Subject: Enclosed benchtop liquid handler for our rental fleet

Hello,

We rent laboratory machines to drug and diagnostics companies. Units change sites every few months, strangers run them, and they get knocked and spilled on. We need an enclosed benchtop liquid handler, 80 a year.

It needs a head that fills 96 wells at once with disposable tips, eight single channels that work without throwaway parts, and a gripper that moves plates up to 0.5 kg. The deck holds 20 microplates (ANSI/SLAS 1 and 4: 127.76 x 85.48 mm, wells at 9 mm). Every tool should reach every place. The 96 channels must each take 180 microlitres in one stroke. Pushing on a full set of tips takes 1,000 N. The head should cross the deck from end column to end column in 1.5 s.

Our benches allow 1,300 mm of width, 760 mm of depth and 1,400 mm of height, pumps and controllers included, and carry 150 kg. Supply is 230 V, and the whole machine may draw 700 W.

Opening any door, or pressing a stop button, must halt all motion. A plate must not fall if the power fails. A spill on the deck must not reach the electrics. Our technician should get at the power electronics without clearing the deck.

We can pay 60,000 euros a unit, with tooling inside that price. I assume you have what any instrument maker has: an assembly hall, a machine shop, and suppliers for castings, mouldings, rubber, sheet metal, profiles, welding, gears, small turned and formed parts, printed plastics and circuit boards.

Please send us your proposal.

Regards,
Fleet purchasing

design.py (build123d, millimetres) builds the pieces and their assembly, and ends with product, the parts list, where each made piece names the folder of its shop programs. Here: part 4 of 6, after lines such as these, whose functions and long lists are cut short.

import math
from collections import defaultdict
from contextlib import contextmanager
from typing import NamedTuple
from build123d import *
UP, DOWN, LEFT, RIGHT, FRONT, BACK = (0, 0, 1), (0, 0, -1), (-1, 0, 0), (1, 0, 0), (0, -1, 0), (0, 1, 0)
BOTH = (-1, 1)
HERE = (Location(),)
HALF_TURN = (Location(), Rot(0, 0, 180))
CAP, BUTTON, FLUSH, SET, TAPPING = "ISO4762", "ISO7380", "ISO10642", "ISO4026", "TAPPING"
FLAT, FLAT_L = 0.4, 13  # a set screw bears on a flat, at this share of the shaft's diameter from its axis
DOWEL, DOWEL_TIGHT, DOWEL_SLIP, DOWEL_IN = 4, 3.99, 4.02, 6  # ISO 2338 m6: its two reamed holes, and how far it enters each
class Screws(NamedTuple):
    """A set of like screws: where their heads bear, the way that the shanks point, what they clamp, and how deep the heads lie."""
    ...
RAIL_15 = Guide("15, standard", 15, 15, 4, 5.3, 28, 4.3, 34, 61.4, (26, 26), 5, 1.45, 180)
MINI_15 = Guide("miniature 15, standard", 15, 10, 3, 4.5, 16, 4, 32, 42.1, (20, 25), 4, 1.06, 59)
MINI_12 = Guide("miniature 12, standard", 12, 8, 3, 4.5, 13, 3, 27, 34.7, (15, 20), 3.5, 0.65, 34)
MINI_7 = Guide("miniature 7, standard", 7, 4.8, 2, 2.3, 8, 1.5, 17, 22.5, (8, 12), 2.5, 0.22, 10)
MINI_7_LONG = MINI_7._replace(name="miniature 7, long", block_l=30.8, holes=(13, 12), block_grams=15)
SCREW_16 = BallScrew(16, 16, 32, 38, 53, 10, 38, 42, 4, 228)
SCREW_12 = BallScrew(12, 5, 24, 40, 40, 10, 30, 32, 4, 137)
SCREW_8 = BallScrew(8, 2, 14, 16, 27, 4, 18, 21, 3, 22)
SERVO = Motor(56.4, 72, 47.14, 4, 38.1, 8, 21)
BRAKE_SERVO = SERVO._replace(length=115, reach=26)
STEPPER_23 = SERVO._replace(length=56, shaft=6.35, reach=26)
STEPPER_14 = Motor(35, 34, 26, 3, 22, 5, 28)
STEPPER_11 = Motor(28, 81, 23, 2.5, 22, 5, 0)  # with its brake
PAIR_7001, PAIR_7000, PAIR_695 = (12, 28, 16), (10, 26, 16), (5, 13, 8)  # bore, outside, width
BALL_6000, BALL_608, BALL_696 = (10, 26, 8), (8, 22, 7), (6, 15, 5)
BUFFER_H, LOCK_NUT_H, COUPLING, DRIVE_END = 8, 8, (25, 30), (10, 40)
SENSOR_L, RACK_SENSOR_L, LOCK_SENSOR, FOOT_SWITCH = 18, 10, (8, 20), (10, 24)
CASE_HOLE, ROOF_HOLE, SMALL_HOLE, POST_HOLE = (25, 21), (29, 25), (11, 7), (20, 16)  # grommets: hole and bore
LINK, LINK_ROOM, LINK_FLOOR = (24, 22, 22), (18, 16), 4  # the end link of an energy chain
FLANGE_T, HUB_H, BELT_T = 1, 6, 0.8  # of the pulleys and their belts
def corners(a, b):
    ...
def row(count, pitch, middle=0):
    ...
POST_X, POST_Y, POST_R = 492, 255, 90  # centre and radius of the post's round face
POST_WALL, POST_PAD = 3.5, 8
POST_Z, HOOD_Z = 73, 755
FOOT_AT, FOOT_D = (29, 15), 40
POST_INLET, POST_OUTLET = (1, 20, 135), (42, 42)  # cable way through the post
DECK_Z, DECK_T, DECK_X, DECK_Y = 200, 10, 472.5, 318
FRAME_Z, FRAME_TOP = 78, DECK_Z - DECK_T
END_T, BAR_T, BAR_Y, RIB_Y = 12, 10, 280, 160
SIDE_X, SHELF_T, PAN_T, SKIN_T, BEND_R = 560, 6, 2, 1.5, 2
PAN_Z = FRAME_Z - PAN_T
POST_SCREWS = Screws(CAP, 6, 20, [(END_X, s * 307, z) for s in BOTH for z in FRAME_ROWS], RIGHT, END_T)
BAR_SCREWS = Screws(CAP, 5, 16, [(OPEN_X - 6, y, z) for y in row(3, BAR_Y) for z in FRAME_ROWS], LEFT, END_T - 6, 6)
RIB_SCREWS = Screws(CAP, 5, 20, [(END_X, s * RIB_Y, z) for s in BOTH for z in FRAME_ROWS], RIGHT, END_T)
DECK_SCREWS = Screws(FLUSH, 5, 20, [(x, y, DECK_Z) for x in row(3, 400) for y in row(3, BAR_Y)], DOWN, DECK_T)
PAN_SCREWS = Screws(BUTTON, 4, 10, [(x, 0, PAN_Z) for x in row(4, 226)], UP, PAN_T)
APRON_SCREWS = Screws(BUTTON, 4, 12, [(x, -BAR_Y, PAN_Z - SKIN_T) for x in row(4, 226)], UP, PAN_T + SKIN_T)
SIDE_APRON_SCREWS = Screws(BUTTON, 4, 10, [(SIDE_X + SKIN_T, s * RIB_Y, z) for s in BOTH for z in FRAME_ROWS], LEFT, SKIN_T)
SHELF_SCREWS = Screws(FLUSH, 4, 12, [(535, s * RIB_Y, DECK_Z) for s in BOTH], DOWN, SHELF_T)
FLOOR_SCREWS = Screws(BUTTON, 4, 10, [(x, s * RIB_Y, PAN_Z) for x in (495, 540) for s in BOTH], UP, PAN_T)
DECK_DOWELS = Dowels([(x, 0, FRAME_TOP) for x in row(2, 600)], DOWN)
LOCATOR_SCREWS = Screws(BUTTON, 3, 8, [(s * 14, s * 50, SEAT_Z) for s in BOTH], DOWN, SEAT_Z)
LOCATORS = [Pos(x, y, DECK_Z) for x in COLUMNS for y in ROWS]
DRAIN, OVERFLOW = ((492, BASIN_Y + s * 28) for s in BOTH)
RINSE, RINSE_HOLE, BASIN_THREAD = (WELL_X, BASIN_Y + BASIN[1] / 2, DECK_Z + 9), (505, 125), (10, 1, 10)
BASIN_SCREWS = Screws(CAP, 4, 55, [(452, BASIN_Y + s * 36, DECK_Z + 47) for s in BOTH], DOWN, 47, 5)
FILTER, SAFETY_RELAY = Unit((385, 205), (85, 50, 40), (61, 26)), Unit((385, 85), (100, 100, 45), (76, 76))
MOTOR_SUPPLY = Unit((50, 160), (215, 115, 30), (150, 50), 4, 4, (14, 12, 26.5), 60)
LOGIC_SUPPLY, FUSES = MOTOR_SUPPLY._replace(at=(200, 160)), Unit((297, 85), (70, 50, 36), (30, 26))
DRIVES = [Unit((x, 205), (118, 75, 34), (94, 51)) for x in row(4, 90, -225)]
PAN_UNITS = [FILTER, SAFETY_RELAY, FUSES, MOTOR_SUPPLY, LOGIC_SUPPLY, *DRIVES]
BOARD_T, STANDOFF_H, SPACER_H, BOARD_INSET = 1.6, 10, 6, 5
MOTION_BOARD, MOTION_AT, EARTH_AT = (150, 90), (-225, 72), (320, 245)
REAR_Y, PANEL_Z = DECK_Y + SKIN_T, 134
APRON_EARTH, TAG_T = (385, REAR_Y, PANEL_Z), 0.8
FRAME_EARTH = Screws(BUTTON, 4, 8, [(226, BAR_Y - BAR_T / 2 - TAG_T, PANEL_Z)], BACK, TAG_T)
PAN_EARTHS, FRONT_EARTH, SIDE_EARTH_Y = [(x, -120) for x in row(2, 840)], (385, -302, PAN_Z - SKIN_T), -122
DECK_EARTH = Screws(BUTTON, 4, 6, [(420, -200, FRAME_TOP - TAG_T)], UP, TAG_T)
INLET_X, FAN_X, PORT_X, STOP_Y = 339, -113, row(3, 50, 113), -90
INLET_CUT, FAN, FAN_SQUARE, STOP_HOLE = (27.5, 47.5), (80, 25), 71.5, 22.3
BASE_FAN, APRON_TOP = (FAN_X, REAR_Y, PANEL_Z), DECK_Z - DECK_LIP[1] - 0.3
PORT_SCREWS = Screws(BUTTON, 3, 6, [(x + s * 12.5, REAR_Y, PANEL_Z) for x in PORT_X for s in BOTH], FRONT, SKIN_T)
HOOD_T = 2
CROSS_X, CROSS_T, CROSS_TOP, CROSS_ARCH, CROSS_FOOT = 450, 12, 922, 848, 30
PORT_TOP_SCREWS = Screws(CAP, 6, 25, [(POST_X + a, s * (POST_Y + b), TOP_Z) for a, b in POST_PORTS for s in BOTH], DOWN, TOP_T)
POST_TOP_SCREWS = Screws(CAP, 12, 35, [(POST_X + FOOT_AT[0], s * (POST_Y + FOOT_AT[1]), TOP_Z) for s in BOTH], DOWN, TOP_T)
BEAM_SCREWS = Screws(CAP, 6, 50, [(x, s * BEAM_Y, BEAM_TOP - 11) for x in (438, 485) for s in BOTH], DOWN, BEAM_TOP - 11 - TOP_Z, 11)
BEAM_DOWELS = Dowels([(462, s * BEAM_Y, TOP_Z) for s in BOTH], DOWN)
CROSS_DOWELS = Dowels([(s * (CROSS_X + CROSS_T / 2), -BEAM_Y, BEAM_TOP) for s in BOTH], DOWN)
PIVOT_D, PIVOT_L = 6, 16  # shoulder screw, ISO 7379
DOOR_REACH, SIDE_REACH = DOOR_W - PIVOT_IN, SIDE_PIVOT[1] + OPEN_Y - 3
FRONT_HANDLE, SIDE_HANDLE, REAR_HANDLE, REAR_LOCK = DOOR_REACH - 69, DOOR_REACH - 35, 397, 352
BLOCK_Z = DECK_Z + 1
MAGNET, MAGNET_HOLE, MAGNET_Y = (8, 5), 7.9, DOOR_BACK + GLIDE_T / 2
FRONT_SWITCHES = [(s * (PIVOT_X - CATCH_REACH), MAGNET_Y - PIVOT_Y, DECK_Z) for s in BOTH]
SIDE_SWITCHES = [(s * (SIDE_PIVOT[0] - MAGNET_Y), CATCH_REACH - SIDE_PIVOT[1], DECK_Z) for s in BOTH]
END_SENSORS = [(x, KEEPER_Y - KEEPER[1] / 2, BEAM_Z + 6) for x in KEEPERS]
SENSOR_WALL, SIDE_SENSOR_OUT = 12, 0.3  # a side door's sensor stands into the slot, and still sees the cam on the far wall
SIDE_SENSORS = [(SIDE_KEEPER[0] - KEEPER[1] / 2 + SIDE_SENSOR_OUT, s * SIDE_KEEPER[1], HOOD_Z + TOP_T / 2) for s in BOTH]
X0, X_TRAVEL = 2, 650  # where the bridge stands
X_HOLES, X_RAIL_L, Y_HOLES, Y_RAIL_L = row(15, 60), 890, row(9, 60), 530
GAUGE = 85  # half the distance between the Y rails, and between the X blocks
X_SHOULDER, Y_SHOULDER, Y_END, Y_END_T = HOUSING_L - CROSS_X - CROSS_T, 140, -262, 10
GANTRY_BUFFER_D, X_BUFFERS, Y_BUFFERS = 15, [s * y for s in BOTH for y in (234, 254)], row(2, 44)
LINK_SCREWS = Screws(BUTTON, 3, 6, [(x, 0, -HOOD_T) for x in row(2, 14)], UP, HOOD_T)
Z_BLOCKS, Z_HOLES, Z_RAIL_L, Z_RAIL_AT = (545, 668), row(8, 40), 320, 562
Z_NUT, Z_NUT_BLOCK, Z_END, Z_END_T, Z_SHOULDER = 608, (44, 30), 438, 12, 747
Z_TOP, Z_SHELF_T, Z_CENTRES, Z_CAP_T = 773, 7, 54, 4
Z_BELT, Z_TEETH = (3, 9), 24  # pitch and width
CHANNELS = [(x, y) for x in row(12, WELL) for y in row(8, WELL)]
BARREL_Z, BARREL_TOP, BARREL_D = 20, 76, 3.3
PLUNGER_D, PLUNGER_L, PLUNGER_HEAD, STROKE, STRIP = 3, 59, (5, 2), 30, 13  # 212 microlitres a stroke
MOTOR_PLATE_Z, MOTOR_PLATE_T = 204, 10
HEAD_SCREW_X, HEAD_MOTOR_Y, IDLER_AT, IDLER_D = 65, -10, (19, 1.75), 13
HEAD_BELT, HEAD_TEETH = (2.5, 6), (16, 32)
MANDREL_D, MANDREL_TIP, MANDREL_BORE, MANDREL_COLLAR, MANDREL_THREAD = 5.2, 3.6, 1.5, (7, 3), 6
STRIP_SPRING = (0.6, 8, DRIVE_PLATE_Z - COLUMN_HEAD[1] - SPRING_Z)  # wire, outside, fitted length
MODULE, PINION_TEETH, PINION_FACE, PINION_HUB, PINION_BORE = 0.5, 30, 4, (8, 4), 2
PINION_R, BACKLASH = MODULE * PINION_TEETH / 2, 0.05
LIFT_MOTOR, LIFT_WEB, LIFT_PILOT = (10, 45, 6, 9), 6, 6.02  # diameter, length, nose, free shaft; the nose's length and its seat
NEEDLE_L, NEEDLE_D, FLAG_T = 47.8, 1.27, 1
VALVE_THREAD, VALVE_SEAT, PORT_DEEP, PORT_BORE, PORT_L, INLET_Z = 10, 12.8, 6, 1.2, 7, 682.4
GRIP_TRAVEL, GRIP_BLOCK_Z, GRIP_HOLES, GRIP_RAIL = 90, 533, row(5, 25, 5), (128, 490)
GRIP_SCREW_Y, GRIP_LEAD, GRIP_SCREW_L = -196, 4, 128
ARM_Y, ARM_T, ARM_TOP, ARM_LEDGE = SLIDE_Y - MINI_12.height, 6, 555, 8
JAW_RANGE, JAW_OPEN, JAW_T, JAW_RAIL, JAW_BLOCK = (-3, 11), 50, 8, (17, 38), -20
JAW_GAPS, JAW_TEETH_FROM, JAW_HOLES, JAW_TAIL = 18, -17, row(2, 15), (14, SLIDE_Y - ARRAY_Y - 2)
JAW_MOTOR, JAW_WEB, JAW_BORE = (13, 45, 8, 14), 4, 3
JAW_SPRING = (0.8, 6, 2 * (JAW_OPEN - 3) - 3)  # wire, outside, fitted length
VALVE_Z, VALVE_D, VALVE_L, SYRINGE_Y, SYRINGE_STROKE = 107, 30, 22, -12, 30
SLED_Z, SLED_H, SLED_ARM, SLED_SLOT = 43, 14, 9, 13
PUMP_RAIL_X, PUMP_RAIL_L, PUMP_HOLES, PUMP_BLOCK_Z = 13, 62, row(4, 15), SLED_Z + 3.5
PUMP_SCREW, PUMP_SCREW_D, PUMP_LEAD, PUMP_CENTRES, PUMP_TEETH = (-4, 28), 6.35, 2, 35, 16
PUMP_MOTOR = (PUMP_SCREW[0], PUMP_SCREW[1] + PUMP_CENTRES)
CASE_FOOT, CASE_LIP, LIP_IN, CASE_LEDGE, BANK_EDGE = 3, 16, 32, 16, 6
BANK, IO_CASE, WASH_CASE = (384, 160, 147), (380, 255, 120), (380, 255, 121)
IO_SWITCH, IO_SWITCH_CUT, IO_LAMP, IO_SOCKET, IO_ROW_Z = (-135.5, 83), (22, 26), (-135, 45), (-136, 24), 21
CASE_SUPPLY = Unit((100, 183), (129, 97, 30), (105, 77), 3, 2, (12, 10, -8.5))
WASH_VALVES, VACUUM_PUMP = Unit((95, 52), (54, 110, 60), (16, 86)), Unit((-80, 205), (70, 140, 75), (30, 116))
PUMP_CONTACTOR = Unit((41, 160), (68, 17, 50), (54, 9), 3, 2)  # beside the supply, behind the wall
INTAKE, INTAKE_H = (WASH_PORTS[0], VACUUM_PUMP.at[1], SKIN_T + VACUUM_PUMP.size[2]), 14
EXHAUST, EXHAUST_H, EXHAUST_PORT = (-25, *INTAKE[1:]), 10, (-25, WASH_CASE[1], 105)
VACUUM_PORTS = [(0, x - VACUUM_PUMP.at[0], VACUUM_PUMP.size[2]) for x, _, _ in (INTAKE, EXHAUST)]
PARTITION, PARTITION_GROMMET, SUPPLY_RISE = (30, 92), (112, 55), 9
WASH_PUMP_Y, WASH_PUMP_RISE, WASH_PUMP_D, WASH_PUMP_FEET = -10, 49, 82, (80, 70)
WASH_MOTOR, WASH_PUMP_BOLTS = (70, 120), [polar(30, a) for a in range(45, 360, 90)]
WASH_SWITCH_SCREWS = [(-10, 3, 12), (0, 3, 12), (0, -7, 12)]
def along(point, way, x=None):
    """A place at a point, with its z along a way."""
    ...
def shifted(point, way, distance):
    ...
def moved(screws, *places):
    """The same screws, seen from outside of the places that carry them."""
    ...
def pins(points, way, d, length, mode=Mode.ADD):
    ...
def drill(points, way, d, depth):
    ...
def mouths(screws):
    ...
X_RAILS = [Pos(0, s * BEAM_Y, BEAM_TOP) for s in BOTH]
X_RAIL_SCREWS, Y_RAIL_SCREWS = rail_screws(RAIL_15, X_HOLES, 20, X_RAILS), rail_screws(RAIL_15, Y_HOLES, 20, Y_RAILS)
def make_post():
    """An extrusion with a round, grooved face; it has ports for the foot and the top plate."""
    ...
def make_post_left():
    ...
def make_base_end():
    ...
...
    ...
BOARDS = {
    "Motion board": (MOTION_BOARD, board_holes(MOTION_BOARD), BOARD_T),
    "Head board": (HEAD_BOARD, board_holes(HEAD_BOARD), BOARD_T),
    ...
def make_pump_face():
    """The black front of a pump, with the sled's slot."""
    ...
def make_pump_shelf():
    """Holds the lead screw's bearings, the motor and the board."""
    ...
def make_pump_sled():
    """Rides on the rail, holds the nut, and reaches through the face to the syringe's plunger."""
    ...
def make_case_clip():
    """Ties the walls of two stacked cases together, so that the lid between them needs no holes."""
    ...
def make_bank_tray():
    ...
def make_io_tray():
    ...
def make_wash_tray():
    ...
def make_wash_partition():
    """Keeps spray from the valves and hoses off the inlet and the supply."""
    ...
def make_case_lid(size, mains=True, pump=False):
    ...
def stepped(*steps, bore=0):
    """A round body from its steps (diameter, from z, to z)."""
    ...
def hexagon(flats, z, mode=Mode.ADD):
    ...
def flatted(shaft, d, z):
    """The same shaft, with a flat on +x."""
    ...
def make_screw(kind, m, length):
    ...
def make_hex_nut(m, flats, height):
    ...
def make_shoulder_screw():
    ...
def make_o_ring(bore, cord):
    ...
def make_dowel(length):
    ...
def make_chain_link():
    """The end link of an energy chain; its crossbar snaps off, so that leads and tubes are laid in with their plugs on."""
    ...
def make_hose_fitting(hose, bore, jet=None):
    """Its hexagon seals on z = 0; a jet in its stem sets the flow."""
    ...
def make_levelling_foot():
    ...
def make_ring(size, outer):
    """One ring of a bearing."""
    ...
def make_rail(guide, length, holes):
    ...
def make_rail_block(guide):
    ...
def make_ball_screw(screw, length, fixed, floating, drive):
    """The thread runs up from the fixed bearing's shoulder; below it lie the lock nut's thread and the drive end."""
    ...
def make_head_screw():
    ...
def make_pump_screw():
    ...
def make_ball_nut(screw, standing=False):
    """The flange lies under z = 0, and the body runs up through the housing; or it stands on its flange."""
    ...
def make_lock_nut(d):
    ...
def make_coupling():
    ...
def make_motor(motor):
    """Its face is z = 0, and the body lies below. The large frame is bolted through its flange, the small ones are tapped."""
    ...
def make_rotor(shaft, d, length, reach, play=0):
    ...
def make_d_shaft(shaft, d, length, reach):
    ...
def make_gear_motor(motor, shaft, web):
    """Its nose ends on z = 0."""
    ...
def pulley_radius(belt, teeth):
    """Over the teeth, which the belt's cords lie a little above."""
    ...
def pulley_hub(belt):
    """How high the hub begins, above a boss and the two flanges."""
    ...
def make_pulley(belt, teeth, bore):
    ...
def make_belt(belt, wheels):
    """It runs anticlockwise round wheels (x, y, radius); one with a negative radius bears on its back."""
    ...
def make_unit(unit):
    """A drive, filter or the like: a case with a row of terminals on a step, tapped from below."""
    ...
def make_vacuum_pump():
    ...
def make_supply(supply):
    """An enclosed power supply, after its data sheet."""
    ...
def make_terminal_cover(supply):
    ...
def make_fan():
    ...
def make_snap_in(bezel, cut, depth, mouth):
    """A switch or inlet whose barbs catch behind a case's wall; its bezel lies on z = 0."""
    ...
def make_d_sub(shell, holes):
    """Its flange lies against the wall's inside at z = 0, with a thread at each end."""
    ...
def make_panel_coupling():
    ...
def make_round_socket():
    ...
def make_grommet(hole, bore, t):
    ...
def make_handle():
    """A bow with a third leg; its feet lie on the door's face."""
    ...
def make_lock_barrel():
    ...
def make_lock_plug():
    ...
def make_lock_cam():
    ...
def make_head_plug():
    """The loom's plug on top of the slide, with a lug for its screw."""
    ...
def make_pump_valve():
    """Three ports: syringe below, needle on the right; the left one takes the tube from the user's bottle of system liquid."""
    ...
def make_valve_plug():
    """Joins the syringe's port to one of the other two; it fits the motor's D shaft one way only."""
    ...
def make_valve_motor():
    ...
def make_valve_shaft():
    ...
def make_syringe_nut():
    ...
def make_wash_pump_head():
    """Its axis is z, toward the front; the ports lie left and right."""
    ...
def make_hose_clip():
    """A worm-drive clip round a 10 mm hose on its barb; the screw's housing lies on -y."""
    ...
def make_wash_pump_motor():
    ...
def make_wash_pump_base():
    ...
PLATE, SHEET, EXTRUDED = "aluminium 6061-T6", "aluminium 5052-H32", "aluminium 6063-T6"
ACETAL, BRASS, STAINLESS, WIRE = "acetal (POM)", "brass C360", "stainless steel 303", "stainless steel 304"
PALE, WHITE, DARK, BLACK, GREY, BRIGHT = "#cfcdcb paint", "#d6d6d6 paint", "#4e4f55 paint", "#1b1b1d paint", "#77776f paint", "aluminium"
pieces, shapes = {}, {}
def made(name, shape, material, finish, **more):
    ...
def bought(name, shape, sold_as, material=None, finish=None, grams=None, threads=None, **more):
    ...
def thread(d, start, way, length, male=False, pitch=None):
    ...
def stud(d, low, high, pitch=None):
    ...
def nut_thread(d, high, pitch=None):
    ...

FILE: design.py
def list_made_pieces():
    for name, shape in {"Post": make_post(), "Post left": make_post_left(), "Cover rib": make_cover_rib()}.items():
        made(name, shape, EXTRUDED, PALE)
    for name, shape in {
        "Base end": make_base_end(), "Base bar": make_base_bar(), "Side rib": make_side_rib(),
        "Top plate": make_top_plate(), "Beam": make_beam(), "Roof bar": make_roof_bar(),
        "Cross plate": make_cross_plate(), "Motor cross plate": make_cross_plate(motor=True),
        "Top hinge": make_top_hinge(), "Bridge": make_bridge(), "Carriage": make_carriage(),
        "X housing": make_drive_housing(False), "Y housing": make_drive_housing(True), "Bearing cap": make_bearing_cap(),
        "Nut block": make_nut_block(), "Y end block": make_y_end_block(), "Z cap": make_z_cap(),
        "Z end block": make_z_end_block(), "Z nut block": make_z_nut_block(), "Slide": make_slide(),
        "Seal plate": make_seal_plate(), "Retainer": make_retainer(), "Plunger plate": make_plunger_plate(),
        "Motor plate": make_motor_plate(), "Head back": make_head_back(), "Stripper": make_stripper(),
        "Lift frame": make_lift_frame(), "Lift bracket": make_lift_bracket(), "Gripper arm": make_gripper_arm(),
        "Jaw": make_jaw(), "Finger": make_finger(),
    }.items():  # fmt: skip
        made(name, shape, PLATE, BRIGHT)
    for name, shape in {
        "Back plate": make_back_plate(), "Z drive block": make_z_drive_block(), "Gripper body": make_gripper_body(),
        "Board holder": make_board_holder(), "Pump face": make_pump_face(), "Pump shelf": make_pump_shelf(), "Pump sled": make_pump_sled(),
    }.items():  # fmt: skip
        made(name, shape, PLATE, BLACK)
    for name, shape in {
        "Pan": make_pan(), "Side floor": make_side_floor(), "Wash partition": make_wash_partition(), "X chain tray": make_x_chain_tray(), "Y chain tray": make_y_chain_tray(),
        "X chain bracket": make_x_chain_bracket(), "Y chain bracket": make_y_chain_bracket(),
    }.items():  # fmt: skip
        made(name, shape, SHEET, BRIGHT)
    for name, shape in {"Front apron": make_apron(), "Rear apron": make_apron(rear=True), "Vent apron": make_side_apron(), "Stop apron": make_side_apron(stop=True)}.items():
        made(name, shape, SHEET, DARK)
    for name, shape in {"Hood panel": make_hood_panel(), "Roof tray": make_roof_tray(), "Cover": make_cover(), "Skirt": make_skirt()}.items():
        made(name, shape, SHEET, PALE)
    for name, shape in {
        "Bank tray": make_bank_tray(), "Bank lid": make_case_lid(BANK, mains=False), "IO tray": make_io_tray(), "IO lid": make_case_lid(IO_CASE),
        "Wash tray": make_wash_tray(), "Wash lid": make_case_lid(WASH_CASE, pump=True), "Case clip": make_case_clip(),
    }.items():  # fmt: skip
        made(name, shape, SHEET, WHITE)
    for name, shape in {"Deck": make_deck(), "Shelf": make_shelf(), "Basin shelf": make_shelf(basin=True)}.items():
        made(name, shape, PLATE, GREY)
    for name, shape in {"Front door": make_door(FRONT_HANDLE, DOOR_REACH), "Side door": make_door(SIDE_HANDLE, SIDE_REACH), "Rear panel": make_rear_panel()}.items():
        made(name, shape, "acrylic", "clear")
    for name, shape in {
        "Basin lid": make_basin_lid(), "Pivot block": make_pivot_block(), "Door glide": make_door_glide(), "Door strike": make_door_strike(),
        "Upper guide": make_lift_guide(False), "Lower guide": make_lift_guide(True), "Manifold": make_manifold(),
    }.items():  # fmt: skip
        made(name, shape, ACETAL, "black plastic")
    made("Cheek", make_cheek(), PLATE, PALE)
    made("Cheek left", make_cheek_left(), PLATE, PALE)
    made("Hood end", make_hood_end(), "ABS", PALE)
    made("Locator", make_locator(), SHEET, BLACK)
    made("Locator seat", make_locator_seat(), SHEET, BLACK)
    made("Deck seal", make_deck_seal(), "silicone", "#77776f rubber")
    made("Basin", make_basin(), "PP", "#e4e2d4 plastic")
    made("Syringe block", make_syringe_block(), PLATE, BRIGHT, threads=[thread(4, (x, y, BARREL_Z), UP, MANDREL_THREAD + 1.5) for x, y in CHANNELS])
    made("Mandrel", make_mandrel(), STAINLESS, "stainless steel", threads=stud(4, BARREL_Z + 1.5, BARREL_Z + MANDREL_THREAD))
    made("Plunger", make_plunger(), WIRE, "stainless steel")
    made("Column", make_column(), STAINLESS, "stainless steel")
    made("Rack", make_rack(), STAINLESS, "stainless steel")
    made("Rack flag", make_rack_flag(), WIRE, "stainless steel")
    made("Pinion", make_pinion(PINION_BORE), BRASS, "brass")
    made("Jaw pinion", make_pinion(JAW_BORE), BRASS, "brass")
    made("Stripper spring", make_spring(*STRIP_SPRING), WIRE, "stainless steel")
    made("Jaw spring", make_spring(*JAW_SPRING), WIRE, "stainless steel")
    made("Finger pad", make_finger_pad(), "silicone", "black rubber")
    for name, board in BOARDS.items():
        made(name, make_board(*board), "FR4", "#2c5a2a plastic")

def list_drive_parts():
    for name, guide, length, holes in (
        ("X", RAIL_15, X_RAIL_L, X_HOLES), ("Y", RAIL_15, Y_RAIL_L, Y_HOLES), ("Z", MINI_15, Z_RAIL_L, Z_HOLES),
        ("Gripper", MINI_12, GRIP_RAIL[0], GRIP_HOLES), ("Jaw", MINI_7, JAW_RAIL[1], JAW_HOLES), ("Pump", MINI_7_LONG, PUMP_RAIL_L, PUMP_HOLES),
    ):  # fmt: skip
        sold_as = f"profile rail and carriage {guide.name}, {length} long"
        bought(f"{name} rail", make_rail(guide, length, holes), sold_as, "bearing steel", "ground steel", round(guide.kg_per_m * length))
        holes = [thread(guide.m, (a, b, guide.height), DOWN, guide.thread) for a, b in corners(*guide.holes)]
        bought(f"{name} block", make_rail_block(guide), sold_as, "bearing steel", "ground steel", guide.block_grams, holes)
    for name, screw, length, fixed, floating, drive in (
        ("X", SCREW_16, CROSS_X - X_SHOULDER, PAIR_7001, BALL_6000, DRIVE_END),
        ("Y", SCREW_16, Y_SHOULDER - Y_END, PAIR_7001, BALL_6000, DRIVE_END),
        ("Z", SCREW_12, Z_SHOULDER - Z_END, PAIR_7000, BALL_608, (8, 45)),
    ):
        sold_as = f"ball screw and nut {screw.d} x {screw.lead}, thread {length} long"
        lock = stud(fixed[0], -fixed[2] - LOCK_NUT_H - 1, -fixed[2], 1)
        bought(f"{name} ball screw", make_ball_screw(screw, length, fixed, floating, drive), sold_as, "bearing steel", "bright steel", round(screw.d**2 * (length + 40) / 170), lock)
        bought(f"{name} ball nut", make_ball_nut(screw), sold_as, "bearing steel", "grey steel", screw.grams)
    sold_as = f"ball screw and nut 8 x 2, thread {MOTOR_PLATE_Z - BARREL_TOP} long"
    bought("Head ball screw", make_head_screw(), sold_as, "bearing steel", "bright steel", 55)
    bought("Head ball nut", make_ball_nut(SCREW_8, standing=True), sold_as, "bearing steel", "grey steel", SCREW_8.grams)
    sold_as = "lead screw and nut 6.35 x 2, thread 62 long"
    bought("Pump lead screw", make_pump_screw(), sold_as, "stainless steel 303", "stainless steel", 18)
    bought("Pump nut", stepped((10, -SLED_H, 0), (13, 0, 3), bore=PUMP_SCREW_D + 0.1), sold_as, "acetal", "black plastic", 1.4, stud(10, -SLED_H, 0))

    for name, size, sold_as, grams in (
        ("7001", PAIR_7001, "angular contact ball bearings 7001, matched pair", 46), ("7000", PAIR_7000, "angular contact ball bearings 7000, matched pair", 40),
        ("695", PAIR_695, "ball bearings 695, matched pair", 5), ("6000", BALL_6000, "BEARING 6000", 0), ("608", BALL_608, "BEARING 608", 0), ("696", BALL_696, "BEARING 696", 0),
    ):  # fmt: skip
        for ring, share in (("inner", 0.3), ("outer", 0.7)):
            bought(f"Bearing {name} {ring} ring", make_ring(size, ring == "outer"), sold_as, "bearing steel", "bright steel", round(grams * share, 1))
    for d in (10, 12):
        bought(f"Lock nut M{d}", make_lock_nut(d), f"self-locking bearing nut M{d} x 1", "steel", "blackened steel", d, nut_thread(d, LOCK_NUT_H, 1))
    holes = [thread(4, (0, 4, z), BACK, 8.5) for z in (5, COUPLING[1] - 5)]
    bought("Coupling", make_coupling(), "bellows coupling 25 x 30, bores 8 and 10, 2 N m", "aluminium", BRIGHT, 28, holes)
    bought("Buffer", stepped((4, -6, 0), (10, 0, BUFFER_H)), "rubber buffer 10 x 8, stud M4", "rubber", "black rubber", 1.5, stud(4, -6, 0))
    sold_as = f"polyurethane buffer {GANTRY_BUFFER_D} x {BUFFER_H}, 90 Shore A, stud M4"
    bought("Gantry buffer", stepped((4, -6, 0), (GANTRY_BUFFER_D, 0, BUFFER_H)), sold_as, "rubber", "black rubber", 3, stud(4, -6, 0))
    bought("Sensor", stepped((5, -SENSOR_L, 0)), "optical proximity sensor M5 x 0.5, 24 V 15 mA", "stainless steel", "stainless steel", 3, stud(5, -SENSOR_L, 0, 0.5))
    bought("Rack sensor", stepped((3, -RACK_SENSOR_L, 0)), "inductive proximity sensor M3, 24 V 10 mA", "stainless steel", "stainless steel", 0.5, stud(3, -RACK_SENSOR_L, 0))

    for name, motor, sold_as, grams in (
        ("Servo", SERVO, "brushless servo motor NEMA 23 with encoder, 48 V 4 A, 0.6 N m", 750),
        ("Z servo", BRAKE_SERVO, "brushless servo motor NEMA 23 with encoder and 24 V spring brake, 48 V 5 A, 0.9 N m", 1250),
        ("Head motor", STEPPER_23, "NEMA stepper motor 23, 56 x 56, 2.8 A, 1.2 N m", 700),
        ("Pump motor", STEPPER_14, "NEMA stepper motor 14, 35 x 34, with encoder, 0.8 A, 0.18 N m", 170),
        ("Lift motor", STEPPER_11, "NEMA stepper motor 11, 28 x 81, with 24 V spring brake, lead screw 5 x 4 and nut, 0.7 A, 0.12 N m", 290),
    ):
        holes = [thread(motor.m, (a, b, 0), DOWN, 4.5) for a, b in corners(motor.square, motor.square) if motor.m < 4]
        bought(name, make_motor(motor), sold_as, "steel", "black paint", 0.8 * grams, holes)
        make_shaft = make_d_shaft if motor.reach else make_rotor
        bought(f"{name} shaft", make_shaft(motor.shaft, motor.side / 2, motor.length, motor.reach or GRIP_SCREW_L), sold_as, "steel", "ground steel", 0.2 * grams)
    bought("Lift nut", stepped((10, -ARM_LEDGE, 0), (13, 0, 3), bore=STEPPER_11.shaft + 0.1), sold_as, "acetal", "black plastic", 1.2, stud(10, -ARM_LEDGE, 0))
    sold_as = "planetary gear motor 10 mm, 64 to 1, with encoder, plain nose with a flat, 12 V 0.3 A, 0.12 N m"
    bought("Channel motor", flatted(make_gear_motor(LIFT_MOTOR, PINION_BORE, LIFT_WEB), LIFT_MOTOR[2], (-LIFT_WEB, 0)), sold_as, "steel", "grey steel", 18)
    bought("Channel motor shaft", make_d_shaft(PINION_BORE, LIFT_MOTOR[0] / 2, LIFT_MOTOR[1], LIFT_MOTOR[3]), sold_as, "steel", "ground steel", 3)
    sold_as = "planetary gear motor 13 mm, 275 to 1, with encoder, 24 V 0.15 A, 0.3 N m, 0.45 for short"
    bought("Jaw motor", make_gear_motor(JAW_MOTOR, JAW_BORE, JAW_WEB), sold_as, "steel", "grey steel", 35, stud(JAW_MOTOR[2], -JAW_WEB, 0))
    bought("Jaw motor shaft", make_d_shaft(JAW_BORE, JAW_MOTOR[0] / 2, JAW_MOTOR[1], JAW_MOTOR[3]), sold_as, "steel", "ground steel", 3)
    sold_as = "geared stepper motor 28 mm with absolute encoder on its output, 24 V 0.3 A, 0.2 N m"
    bought("Valve motor", make_valve_motor(), sold_as, "steel", "grey steel", 70, [thread(2.5, (s * 11, 0, 0), DOWN, 4.5) for s in BOTH])
    bought("Valve motor shaft", make_valve_shaft(), sold_as, "steel", "ground steel", 15)

    for name, belt, teeth, bore, grams in (
        ("Z pulley", Z_BELT, Z_TEETH, 8, 14), ("Head motor pulley", HEAD_BELT, HEAD_TEETH[0], STEPPER_23.shaft, 4),
        ("Head screw pulley", HEAD_BELT, HEAD_TEETH[1], BALL_696[0], 13), ("Pump pulley", HEAD_BELT, PUMP_TEETH, 5, 4),
    ):  # fmt: skip
        hole = [thread(3, (bore / 2, 0, pulley_hub(belt) + HUB_H / 2), RIGHT, 4)]
        bought(name, make_pulley(belt, teeth, bore), f"timing pulley, pitch {belt[0]}, {teeth} teeth, {belt[1]} mm belt, bore {bore}", "aluminium", BRIGHT, grams, hole)
    z, pump, (small, large) = pulley_radius(Z_BELT, Z_TEETH), pulley_radius(HEAD_BELT, PUMP_TEETH), (pulley_radius(HEAD_BELT, n) for n in HEAD_TEETH)
    idlers = [(s * IDLER_AT[0], IDLER_AT[1], -IDLER_D / 2) for s in BOTH]
    for name, belt, wheels, sold_as in (
        ("Z belt", Z_BELT, [(0, 0, z), (Z_CENTRES, 0, z)], "HTD 3M, 9 wide, 180 long"),
        ("Head belt", HEAD_BELT, [(-HEAD_SCREW_X, 0, large), idlers[0], (0, HEAD_MOTOR_Y, small), idlers[1], (HEAD_SCREW_X, 0, large)], "T2.5, 6 wide, 380 long"),
        ("Pump belt", HEAD_BELT, [(*PUMP_SCREW, pump), (*PUMP_MOTOR, pump)], "T2.5, 6 wide, 110 long"),
    ):
        bought(name, make_belt(belt, wheels), f"timing belt {sold_as}", "rubber", "black rubber", 3)
    sold_as = "belt idler 13 x 8 with ball bearing, on a stud M4"
    bought("Idler stud", stepped((4, -8, 0), (7, 0, 1.9), (4, 1.9, 10.1), (7, 10.1, 12)), sold_as, "steel", "bright steel", 3, stud(4, -8, 0))
    bought("Idler", stepped((IDLER_D, 2, 10), bore=4.1), sold_as, "steel", "bright steel", 6)


def list_fittings():
    bought("Levelling foot", make_levelling_foot(), "levelling foot M12 x 75, steel base 40, 450 kg", "steel", "chrome", 210, stud(12, 27, POST_Z + 30))
    bought("Pivot screw", make_shoulder_screw(), f"shoulder screw {PIVOT_D} x {PIVOT_L}, M5, ISO 7379", "steel", "blackened steel", 7, stud(5, -9.5, 0))
    bought("Pivot washer", stepped((12, 0, BLOCK_Z - DECK_Z), bore=6.2), "PTFE washer 6.2 x 12 x 1", "PTFE", "white plastic", 0.2)
    bought("Handle", make_handle(), "bow handle 80, three legs, brass inserts M4", "PA6", "black plastic", 12, [thread(4, p, FRONT, 9) for p in mouths(handle_screws(0))])
    sold_as = "cam lock 16 x 20, cam 24, keyed alike"
    bought("Lock barrel", make_lock_barrel(), sold_as, "zinc", "black paint", 15, stud(16, -20, 0, 1))
    bought("Lock plug", make_lock_plug(), sold_as, "zinc", "black paint", 14)
    bought("Lock cam", make_lock_cam(), sold_as, "steel", "zinc steel", 6)
    bought("Lock nut", make_hex_nut(16, 19, 2.5), sold_as, "steel", "zinc steel", 2, nut_thread(16, 2.5, 1))
    bought("Case foot", stepped((20, -CASE_FOOT, 0)), f"FOOT 20x{CASE_FOOT}", finish="black rubber")
    bought("Roof ring", stepped((16, -CASE_FOOT, 0), bore=4.5), f"soft rubber sealing ring 16 x 4.5, 3.5 high, squeezed to {CASE_FOOT}", "rubber", "black rubber", 0.7)
    bought("Door magnet", stepped((MAGNET[0], 0, MAGNET[1])), f"MAGNET {MAGNET[0]}x{MAGNET[1]}")
    holes = [thread(LINK_SCREWS.m, p, UP, LINK_FLOOR) for p in mouths(LINK_SCREWS)]
    bought("Chain link", make_chain_link(), f"end link of an energy chain {LINK_ROOM[0]} x {LINK_ROOM[1]}, inserts M3", "PA6", "black plastic", 6, holes)
    for name, (hole, bore), t in (
        ("Case", CASE_HOLE, SKIN_T), ("Roof", ROOF_HOLE, HOOD_T), ("Post", POST_HOLE, POST_WALL + 0.1), ("Shelf", SMALL_HOLE, SHELF_T), ("Partition", SMALL_HOLE, SKIN_T),
    ):  # fmt: skip
        bought(f"{name} grommet", make_grommet(hole, bore, t), f"rubber grommet for a {hole} mm hole in a {t:g} mm wall, bore {bore}", "rubber", "black rubber", hole / 10)
    bought("Earth stud", stepped((4, 0, 12)), "STUD M4x12")
    bought("Earth nut", make_hex_nut(4, 7, 3.2), "ISO4032 M4")
    bought("Earth tag", stepped((8, 0, TAG_T), bore=4.3), "toothed earth tag for M4, 1.5 mm2", "brass", "nickel", 0.3)
    bought("Standoff", stepped((4.2, 0, STANDOFF_H), bore=3), f"STANDOFF M3x{STANDOFF_H}")
    bought("Sleeve", stepped((6, 0, SUPPLY_RISE), bore=3.2), f"spacer sleeve 6 x 3.2 x {SUPPLY_RISE}", "brass", "nickel", 1.5)
    with BuildPart() as spacer:
        hexagon(5.5, (0, SPACER_H))
        pins([(0, 0, 0)], DOWN, 3, 6)
        drill([(0, 0, SPACER_H)], DOWN, 3, 5)
    bought("Spacer", spacer.part, "hexagon standoff M3 x 6, male and female", "brass", "brass", 1.2, [*stud(3, -6, 0), thread(3, (0, 0, SPACER_H), DOWN, 5)])

    bought("Plunger seal", make_o_ring(PLUNGER_D, 1), f"ORING {PLUNGER_D}x1", "rubber FKM")
    bought("Needle", stepped((NEEDLE_D, -NEEDLE_L - 6, -6), (8, -6, 0), (4, 0, 5), bore=0.8), "dispensing needle 1.27 x 47.8, hub M4 with socket for 1.6 mm tube", "stainless steel 316", "stainless steel", 3, stud(4, 0, 5))
    bought("Rack fitting", stepped((4, -5, 0), (8, 0, 2), (5, 2, 7), bore=1.7), "tube fitting M4 for 1.6 mm tube", "PEEK", "black plastic", 0.5, stud(4, -5, 0))
    bought("Valve fitting", stepped((6, -6, 0), (7.5, 1, 8), (6, 0, 1), bore=1.7), "flangeless tube fitting M6 for 1.6 mm tube", "PP", "white plastic", 0.6, stud(6, -6, 0))
    m, pitch, deep = BASIN_THREAD
    for name, sizes, sold_as in (
        ("Basin", (6, 4), "for 6 mm hose"), ("Rinse", (6, 4, 1), "for 6 mm hose, with a 1 mm jet: 0.7 l/min at 2 bar"), ("Overflow", (10, 7), "for 10 mm hose"),
    ):  # fmt: skip
        bought(f"{name} fitting", make_hose_fitting(*sizes), f"push-in fitting M{m} x {pitch} with seal, {sold_as}", "stainless steel 316", "stainless steel", 16, stud(m, -deep, 0, pitch))
    bought("Overflow nut", make_hex_nut(m, 16, 5), f"ISO4035 M{m}x{pitch}")
    sold_as, ferrule = "flangeless tube fitting M3 with ferrule, for 1.6 mm tube", 1.5 - PORT_DEEP
    bought("Manifold fitting", stepped((2.4, -PORT_DEEP, ferrule), (3, ferrule, 1), (5.5, 1, PORT_L), bore=1.7), sold_as, "PEEK", "black plastic", 0.2, stud(3, ferrule, 1))
    sold_as, valve = "cartridge solenoid valve 10 mm, M5 with seal, shut without current, 24 V 0.5 W", stepped((3, -VALVE_SEAT, 0), (5, -VALVE_THREAD, 0), (10, 0, 20), (7, 20, 26))
    bought("Channel valve", valve, sold_as, "PEEK", "#2a2a2e plastic", 6, stud(5, -VALVE_THREAD, 0))
    sold_as, ports = "rotary valve, three ports M6, PTFE plug", [polar(1, a) for a in (-90, 45, 135)]
    bought("Pump valve", make_pump_valve(), sold_as, "PTFE", "#c4ccd8 plastic", 30, [thread(6, (9 * x, SYRINGE_Y, VALVE_Z + 9 * z), (x, 0, z), 6) for x, z in ports])
    bought("Valve plug", make_valve_plug(), sold_as, "PTFE", "white plastic", 2)
    sold_as, port, sled = "glass syringe 250 microlitres, 30 mm stroke, M6", VALVE_Z - VALVE_D / 2, SLED_Z + SLED_H / 2
    bought("Syringe nut", make_syringe_nut(), sold_as, "stainless steel 316", "stainless steel", 7, stud(6, port, port + 6))
    bought("Syringe barrel", stepped((8, sled + 1, port - 8), bore=3.3), sold_as, "glass", "#a9a9ad plastic", 3.5)
    bought("Syringe plunger", stepped((5, SLED_Z - 5, sled), (3.25, sled, port - 8.5)), sold_as, "stainless steel 316", "stainless steel", 4)
    bought("Thumb screw", stepped((3, -6.5, 0), (12, 0, 5)), "knurled thumb screw M3 x 6.5, head 12", "stainless steel 303", "stainless steel", 5, stud(3, -6.5, 0))

    sold_as = "diaphragm pump 24 V 2 A, 4 l/min, with a pressure switch at 2 bar"
    holes = [thread(3, p, DOWN, 8) for p in WASH_SWITCH_SCREWS] + [thread(12, (s * (WASH_PUMP_D / 2 + 1), 0, -4), (-s, 0, 0), 10) for s in BOTH]
    bought("Wash pump head", make_wash_pump_head(), sold_as, "PP", "black plastic", 300, holes)
    bought("Wash pump motor", make_wash_pump_motor(), sold_as, "steel", "zinc steel", 1250, [thread(4, (x, y, -40), DOWN, 8) for x, y in WASH_PUMP_BOLTS])
    bought("Wash pump base", make_wash_pump_base(), sold_as, "PA6", "black plastic", 150)
    bought("Wash pump bolt", make_screw(CAP, 4, 40), sold_as, "brass", "brass", 5, stud(4, -40, 0))
    bought("Wash pump screw", make_screw(BUTTON, 3, 6), sold_as, "steel", "zinc steel", 0.5, stud(3, -6, 0))
    bought("Wash pump barb", stepped((12, -8, 0), (16, 0, 6), (14, 6, 16), (9, 16, 22), bore=6), sold_as, "stainless steel 316", "stainless steel", 22, stud(12, -8, 0))
    bought("Hose clip", make_hose_clip(), "worm-drive hose clip 10 to 16", "stainless steel 304", "stainless steel", 8)
    bought("Panel coupling", make_panel_coupling(), "quick coupling for panels, M12 x 1, 6 mm hose", "brass", "chrome", 28, stud(12, -12, 0, 1))
    bought("Panel nut", make_hex_nut(12, 18, 6), "ISO4035 M12x1")


def list_electrics():
    feet = lambda unit: [thread(unit.m, (a, b, 0), UP, unit.enters) for a, b in corners(*unit.holes)]
    for name, unit, sold_as, finish, grams in (
        ("Mains filter", FILTER, "mains filter 250 V 6 A", "zinc steel", 180),
        ("Safety relay", SAFETY_RELAY, "safety relay 24 V, PL d, two-channel inputs for stop button and guards, quick-stop output, two contacts 10 A DC delayed 0.2 s", "yellow plastic", 420),
        ("Fuse block", FUSES, "fuse block 24 V, three fuses 3 A", "grey plastic", 70),
        ("Motor supply", MOTOR_SUPPLY, "enclosed power supply 48 V 350 W, 7.3 A, 215 x 115 x 30", BRIGHT, 760),
        ("Logic supply", LOGIC_SUPPLY, "enclosed power supply 24 V 350 W, 14.6 A, 215 x 115 x 30", BRIGHT, 760),
        ("Motor drive", DRIVES[0], "servo and stepper amplifier 48 V, 6 A, 15 A peak, step and direction, quick-stop input, braking resistor", "black paint", 280),
        ("Case supply", CASE_SUPPLY, "enclosed power supply 24 V 108 W, 4.5 A, 129 x 97 x 30", BRIGHT, 340),
        ("Wash valves", WASH_VALVES, "block of four solenoid valves 24 V 2 W", "black plastic", 420),
        ("Pump contactor", PUMP_CONTACTOR, "slim contactor, contacts 24 V DC 6 A, coil 24 V 0.1 A", "grey plastic", 120),
    ):
        bought(name, make_supply(unit) if unit.vents else make_unit(unit), sold_as, "aluminium", finish, grams, feet(unit))
        if unit.vents:
            bought(f"{name} cover", make_terminal_cover(unit), sold_as, "PC", "clear", 2.6 if unit.fan else 2)
    holes = [*feet(VACUUM_PUMP), *(thread(6, port, DOWN, 8) for port in VACUUM_PORTS)]
    bought("Vacuum pump", make_vacuum_pump(), "diaphragm vacuum pump 24 V 0.8 A, 12 l/min, ports M6", "aluminium", "grey plastic", 650, holes)
    bought("Exhaust barb", stepped((6, -6, 0), (10, 0, 3), (5, 3, EXHAUST_H), bore=3), "hose barb M6 with seal", "brass", "nickel", 4, stud(6, -6, 0))
    sold_as = "hydrophobic membrane filter 30 mm, M6 with seal and barb"
    bought("Intake filter", stepped((6, -6, 0), (30, 0, 8), (5, 8, INTAKE_H), bore=3), sold_as, "PP", "white plastic", 5, stud(6, -6, 0))
    holes = [thread(4, (a, b, 0), UP, FAN[1]) for a, b in corners(FAN_SQUARE, FAN_SQUARE)]
    bought("Fan", make_fan(), "axial fan 80 x 80 x 25, 24 V 2 W, with inserts M4", "PBT", "black plastic", 75, holes)
    for name, fuse in (("Mains inlet", 6.3), ("Case inlet", 2)):
        sold_as = f"power entry module IEC 60320 C14 with fuse T {fuse} A and two-pole switch, 250 V 10 A, snap-in"
        bought(name, make_snap_in((31, 51.5), INLET_CUT, 24, True), sold_as, "PA6", "black plastic", 28)
    bought("Rocker switch", make_snap_in((29, 30), IO_SWITCH_CUT, 22, False), "rocker switch, two poles, 250 V 10 A, snap-in", "PA6", "black plastic", 11)
    for name, shell, holes, grams in (("Serial port", 16, 25, 6), ("IO socket", 38, 47, 13)):
        sold_as = f"D-sub socket, {9 if holes == 25 else 25} pins, with inserts M3"
        bought(name, make_d_sub(shell, holes), sold_as, "steel", "#3a3634 plastic", grams, [thread(3, (s * holes / 2, 0, 0), DOWN, 6) for s in BOTH])
    sold_as = "round socket M8 x 0.75, 24 V 2 A"
    bought("Round socket", make_round_socket(), sold_as, "PA6", "black plastic", 2, stud(8, -12, 0, 0.75))
    bought("Socket nut", stepped((11.5, 0, 2.5), bore=8), sold_as, "brass", "nickel", 1, nut_thread(8, 2.5, 0.75))
    sold_as = "panel LED 3 mm in a holder M5 x 0.5, 24 V 10 mA"
    bought("Lamp", stepped((5, -9, 0), (6.5, 0, 1), (3, 1, 3)), sold_as, "PC", "#22301f plastic", 0.4, stud(5, -9, 0, 0.5))
    bought("Lamp nut", make_hex_nut(5, 7, 2), sold_as, "brass", "nickel", 0.4, nut_thread(5, 2, 0.5))
    sold_as = "low emergency stop switch, mushroom 30, two NC contacts, 24 V 2 A"
    bought("Stop button", stepped((21, -45, -13), (22, -13, 0), (29.5, 0, 6), (18, 6, 10), (30, 10, 20)), sold_as, "PA6", "red plastic", 50, stud(22, -13, 0, 1.5))
    bought("Stop button nut", stepped((29, 0, 6), bore=22), sold_as, "PA6", "grey plastic", 4, nut_thread(22, 6, 1.5))
    for name, (d, length), sold_as, grams in (
        ("Lock sensor", LOCK_SENSOR, "inductive safety sensor M8 x 1, two monitored outputs, 24 V 20 mA", 8),
        ("Foot switch", FOOT_SWITCH, "magnetic safety switch M10 x 1, flush and sealed, two channels, with a 6 N holding magnet, 24 V 10 mA", 12),
    ):
        bought(name, stepped((d, -length, 0)), sold_as, "stainless steel", "stainless steel", grams, stud(d, -length, 0, 1))
    bought("Head plug", make_head_plug(), "loom connector, 24 ways, 5 A, with lug", "PA6", "#d8d2c4 plastic", 28)

# ---------------------------------------------------------------- putting it together; set screws, and all screws on what moves, get a medium thread lock


class Bench(NamedTuple):
    """Where the work lies that is being built, the body that it belongs to, and its steps so far."""

    at: Location
    body: str
    steps: list


copies, bodies, benches = defaultdict(list), defaultdict(list), [Bench(Location(), "frame", [])]
joins, joints, stops, couples, followers, springs, drives, cables = ([] for _ in range(8))


def point(p):
    return [round(v, 3) for v in (benches[-1].at * Pos(p)).position]


def direction(way):
    return [round(v, 5) for v in (benches[-1].at * Pos(way)).position - benches[-1].at.position]


def last(name, count=1):
    """The copy of a piece that was placed last, or the last few."""
    names = [f"{name}-{len(copies[name]) - k}" for k in range(count)][::-1]
    return names if count > 1 else names[0]


def place(name, places=HERE, body=None):
    """New copies of a piece, not yet in any step."""
    first = len(copies[name]) + 1
    copies[name] += [benches[-1].at * at * shapes[name] for at in ([places] if isinstance(places, Location) else places)]
    names = [f"{name}-{k}" for k in range(first, len(copies[name]) + 1)]
    bodies[body or benches[-1].body] += names
    return names


def step(names, way=UP, travel=60, then=None, **more):
    """They come from a way; with 'then', that is the end of a longer path."""
    moves = {"path": [direction(Vector(way) * travel), direction(then)]} if then else {"from": direction(way), "travel": travel}
    benches[-1].steps.append({"put": names, **moves, **more})
    return names


def put(name, places=HERE, way=UP, travel=60, body=None, then=None):
    return step(place(name, places, body), way, travel, then)


def join(names, other, how):
    joins.extend([name, other, how] for name in names)


def screw(*sets, body=None, reach=0, then=None):
    for screws in sets:
        kind, m, length = screws[:3]
        size = f"{m}x{length}" if kind == TAPPING else f"M{m}x{length}"
        name = {CAP: "Cap", BUTTON: "Button", FLUSH: "Countersunk", SET: "Set", TAPPING: "Tapping"}[kind] + f" screw {size}"
        if name not in pieces:
            bought(name, make_screw(kind, m, length), f"{kind} {size}")
        back = -Vector(screws.way)
        names = put(name, [along(head, back) for head in screws.heads], back, length + screws.sunk + reach + 1, body, then)
    return names


def put_dowels(dowels, holder):
    length, back = round(dowels.deep + dowels.out), -Vector(dowels.way)
    if (name := f"Dowel {DOWEL}x{length}") not in pieces:
        bought(name, make_dowel(length), f"ISO2338 {DOWEL}x{length}")
    join(put(name, [along(shifted(spot, dowels.way, dowels.deep), back) for spot in dowels.spots], back, length + 1), holder, "press")


def screw_in(name, points, way, travel, body=None):
    """Threaded parts whose z points back along the way that they come from."""
    return put(name, [along(p, way) for p in points], way, travel, body)


@contextmanager
def seen_from(at=Location(), body=None):
    benches.append(Bench(benches[-1].at * at, body or benches[-1].body, benches[-1].steps))
    yield
    benches.pop()


@contextmanager
def built_aside(name, way=UP, travel=100, at=Location(), body=None, then=None):
    """A group that is built by itself, and then goes in as one."""
    benches.append(Bench(benches[-1].at * at, body or benches[-1].body, []))
    yield
    steps = benches.pop().steps
    benches[-1].steps.append({"group": name, "steps": steps})
    step([f"@{name}"], way, travel, then)


def joint(kind, name, on, at, axis, limits=None, **more):
    """A joint has the name of the body that it moves."""
    joints.append({"name": name, "type": kind, "on": on, "moves": name, "at": point(at), "axis": direction(axis), **({"range": list(limits)} if limits else {}), **more})


def stop(name, at, *between):
    stops.append({"joint": name, "at": at, "between": list(between)})


def drive(name, motor, rated, peak, speed, **more):
    drives.append({"joint": name, "by": [last(motor), last(f"{motor} shaft")], "rated": rated, "peak": peak, "speed": speed, **more})


def couple(follows, driver, follower_copy, driver_copy, **more):
    couples.append({"follows": follows, "drive": driver, "between": [follower_copy, driver_copy], **more})


def put_motor(name, at, turns, way, travel=40):
    return step(place(name, at) + place(f"{name} shaft", at, turns), way, travel)


def put_bearing(size, at, turns, way, travel=25):
    return step(place(f"Bearing {size} inner ring", at, turns) + place(f"Bearing {size} outer ring", at), way, travel)


def put_pulley(name, belt, bore, at, turns):
    put(name, Pos(at), UP, 25, turns)
    screw(Screws(SET, 3, 4, [(at[0] + FLAT * bore + 4, at[1], at[2] + pulley_hub(belt) + HUB_H / 2)], LEFT, 0), body=turns)


def put_belt(name, at):
    benches[-1].steps.append({"put": place(name, at), "in_place": "wound"})


def put_rails(name, places, screws, blocks, body, way, travel):
    """The rails are screwed down before their blocks run on."""
    for at in places:
        put(f"{name} rail", at, tuple(Plane(at).z_dir), 30)
    screw(screws)
    put(f"{name} block", [at * Pos(x, 0, 0) for at in places for x in blocks], way, travel, body)


def meshed(at, offset):
    """A pinion's place, turned so that a tooth stands in the rack's gap, which lies 'offset' along its y."""
    return at * Rot(0, 0, math.degrees(math.remainder(offset, math.pi * MODULE) / PINION_R))


def put_pinion(name, bore, at, turns, way, travel, then=None):
    put(name, at, way, travel, turns, then)
    screw(moved(Screws(SET, 2, 3, [(FLAT * bore + 3, 0, PINION_FACE + PINION_HUB[1] / 2)], LEFT, 0), at), body=turns)


def put_board(name, size, middle, floor, sheet):
    """A board on standoffs that are pressed into a sheet from below."""
    spots = board_holes(size, middle)
    join(put("Standoff", [Pos(x, y, floor) for x, y in spots], DOWN, 15), sheet, "press")
    put(name, Pos(*middle, floor + STANDOFF_H))
    screw(Screws(BUTTON, 3, 6, [(x, y, floor + STANDOFF_H + BOARD_T) for x, y in spots], DOWN, BOARD_T))


def put_earth(at, t, sheet):
    """A stud of its own, pressed in from the far face of a sheet."""
    with seen_from(at):
        join(put("Earth stud", way=DOWN, travel=15), sheet, "press")
        put("Earth tag", Pos(0, 0, t), UP, 15)
        put("Earth nut", Pos(0, 0, t + TAG_T), UP, 15)


def put_unit(name, unit, floor, t, raised=False):
    screws = raised_screws(unit) if raised else unit_screws(unit, floor, t)
    at = unit_place(unit, floor + (screws.grip if raised else t))
    if raised:
        put("Sleeve", [Pos(x, y, floor + t) for x, y, _ in screws.heads], UP, 130)
    step(place(name, at) + (place(f"{name} cover", at) if unit.vents else []), UP, 130)
    if screws.grip > t and not raised:
        m, shim = unit.m, round(screws.grip - t, 1)
        if (washer := f"Washer {m}x{shim}") not in pieces:
            bought(washer, stepped((2 * m + 1, 0, shim), bore=m + 0.2), f"flat washer for M{m}, {shim} thick", "steel", "zinc steel")
        put(washer, [Pos(head) for head in screws.heads], DOWN, 5)
    screw(screws)


def put_link(at, way=None):
    put("Chain link", at, way or tuple(Plane(at).z_dir), 40)
    screw(moved(LINK_SCREWS, at))


def put_foot_switches(spots):
    screw_in("Foot switch", [shifted(spot, DOWN, FOOT_SWITCH[1]) for spot in spots], DOWN, 15)

def build_base():
    put("Base bar", [Pos(0, y, 0) for y in row(3, BAR_Y)])
    put_dowels(DECK_DOWELS, "Base bar-2")
    for turn in HALF_TURN:
        with seen_from(turn):
            put("Base end", way=RIGHT)
            screw(BAR_SCREWS)
            put("Side rib", [Pos(0, s * RIB_Y, 0) for s in BOTH], RIGHT)
            screw(RIB_SCREWS)
            put("Post", Pos(POST_X, POST_Y, POST_Z), RIGHT, 120)
            put("Post left", Pos(POST_X, -POST_Y, POST_Z) * Rot(0, 0, 180), RIGHT, 120)
            screw(POST_SCREWS)
    for s, post in zip(BOTH, ("Post left-2", "Post-1")):
        a, b, z = POST_INLET
        join(screw_in("Post grommet", [(s * (POST_X + a), POST_Y + b, z)], Vector(-s, -1, 0).normalized(), 8), post, "snap")
    put("Earth tag", along(mouths(FRAME_EARTH)[0], FRONT), FRONT, 15)
    screw(FRAME_EARTH)
    with built_aside("pan", DOWN):
        put("Pan")
        for name, unit in zip(("Mains filter", "Safety relay", "Fuse block", "Motor supply", "Logic supply", *["Motor drive"] * len(DRIVES)), PAN_UNITS):
            put_unit(name, unit, PAN_Z, PAN_T)
        put_board("Motion board", MOTION_BOARD, MOTION_AT, PAN_Z, "Pan-1")
        for x, y in (EARTH_AT, *PAN_EARTHS):
            put_earth(Pos(x, y, PAN_Z), PAN_T, "Pan-1")
    screw(PAN_SCREWS)
    with built_aside("front apron", FRONT):
        put("Front apron")
        put_earth(Pos(FRONT_EARTH), SKIN_T, "Front apron-1")
    with built_aside("rear apron", BACK):
        put("Rear apron")
        put_earth(along(APRON_EARTH, FRONT), SKIN_T, "Rear apron-1")
        join(put("Mains inlet", along((INLET_X, REAR_Y, PANEL_Z), BACK, LEFT), BACK, 30), "Rear apron-1", "snap")
        put("Fan", along((FAN_X, DECK_Y, PANEL_Z), FRONT, RIGHT), FRONT)
        put("Serial port", [along((x, DECK_Y, PANEL_Z), BACK, LEFT) for x in PORT_X], FRONT)
        screw(fan_screws(*BASE_FAN), PORT_SCREWS)
    screw(moved(APRON_SCREWS, *HALF_TURN))
    with built_aside("stop apron", RIGHT):
        put("Stop apron")
        put_earth(along((SIDE_X + SKIN_T, SIDE_EARTH_Y, PANEL_Z), LEFT), SKIN_T, "Stop apron-1")
        screw_in("Stop button", [(SIDE_X + SKIN_T, STOP_Y, PANEL_Z)], RIGHT, 50)
        screw_in("Stop button nut", [(SIDE_X, STOP_Y, PANEL_Z)], LEFT, 50)
    with built_aside("vent apron", LEFT):
        put("Vent apron", HALF_TURN[1])
        put_earth(along((-SIDE_X - SKIN_T, SIDE_EARTH_Y, PANEL_Z), RIGHT), SKIN_T, "Vent apron-1")
    for turn, shelf, switch in zip(HALF_TURN, ("Basin shelf", "Shelf"), SIDE_SWITCHES[::-1]):
        screw(moved(SIDE_APRON_SCREWS, turn))
        put("Side floor", turn, DOWN, 30)
        screw(moved(FLOOR_SCREWS, turn))
        if shelf == "Basin shelf":  # the overflow's outlet takes a hose to the waste
            screw_in("Overflow fitting", [(*OVERFLOW, FRAME_Z)], UP, 15)
            screw_in("Overflow nut", [(*OVERFLOW, PAN_Z)], DOWN, 15)
        with built_aside(shelf.lower(), UP, 600):
            put(shelf, turn)
            put_foot_switches([switch])
        screw(moved(SHELF_SCREWS, turn))
    put("Levelling foot", [Pos(x, y, 0) for x, y in corners(2 * (POST_X + FOOT_AT[0]), 2 * (POST_Y + FOOT_AT[1]))], DOWN, 40)
    join(put("Shelf grommet", Pos(*RINSE_HOLE, DECK_Z), UP, 12), "Basin shelf-1", "snap")
    with built_aside("deck", UP, 600):
        put("Deck")
        put_foot_switches(FRONT_SWITCHES)
        put("Earth tag", along(mouths(DECK_EARTH)[0], DOWN), DOWN, 15)
        screw(DECK_EARTH)
        for turn, way in zip(HALF_TURN, (RIGHT, LEFT)):
            join(put("Deck seal", turn, way, 10), "Deck-1", "glue")  # silicone adhesive
    screw(DECK_SCREWS)
    put("Locator", LOCATORS)
    put("Locator seat", LOCATORS)
    screw(moved(LOCATOR_SCREWS, *LOCATORS))
    with built_aside("basin"):
        put("Basin")
        screw_in("Basin fitting", [(*DRAIN, DECK_Z)], DOWN, 15)
        screw_in("Overflow fitting", [(*OVERFLOW, DECK_Z)], DOWN, 15)
        screw_in("Rinse fitting", [RINSE], BACK, 15)
    put("Basin lid")
    screw(BASIN_SCREWS)


def build_top_frame():
    put("Top plate", HALF_TURN)
    screw(*(moved(screws, *HALF_TURN) for screws in (PORT_TOP_SCREWS, POST_TOP_SCREWS)))
    for k, (turn, side) in enumerate(zip(HALF_TURN, SIDE_SENSORS[::-1]), 1):
        with seen_from(turn):
            screw_in("Lock sensor", [shifted(side, LEFT, LOCK_SENSOR[1])], LEFT, SENSOR_WALL + 1)
            put_dowels(BEAM_DOWELS, f"Top plate-{k}")
    put("Beam", HALF_TURN)
    screw(moved(BEAM_SCREWS, *HALF_TURN))
    put_rails("X", X_RAILS, X_RAIL_SCREWS, row(2, 2 * GAUGE, X0), "X", RIGHT, 600)
    for k, (turn, faces) in enumerate(zip(HALF_TURN, (END_SENSORS[::2], END_SENSORS[1::2])), 1):
        with seen_from(turn):
            screw_in("Lock sensor", [shifted(face, FRONT, LOCK_SENSOR[1]) for face in faces], FRONT, 10)
            put_dowels(CROSS_DOWELS, f"Beam-{k}")
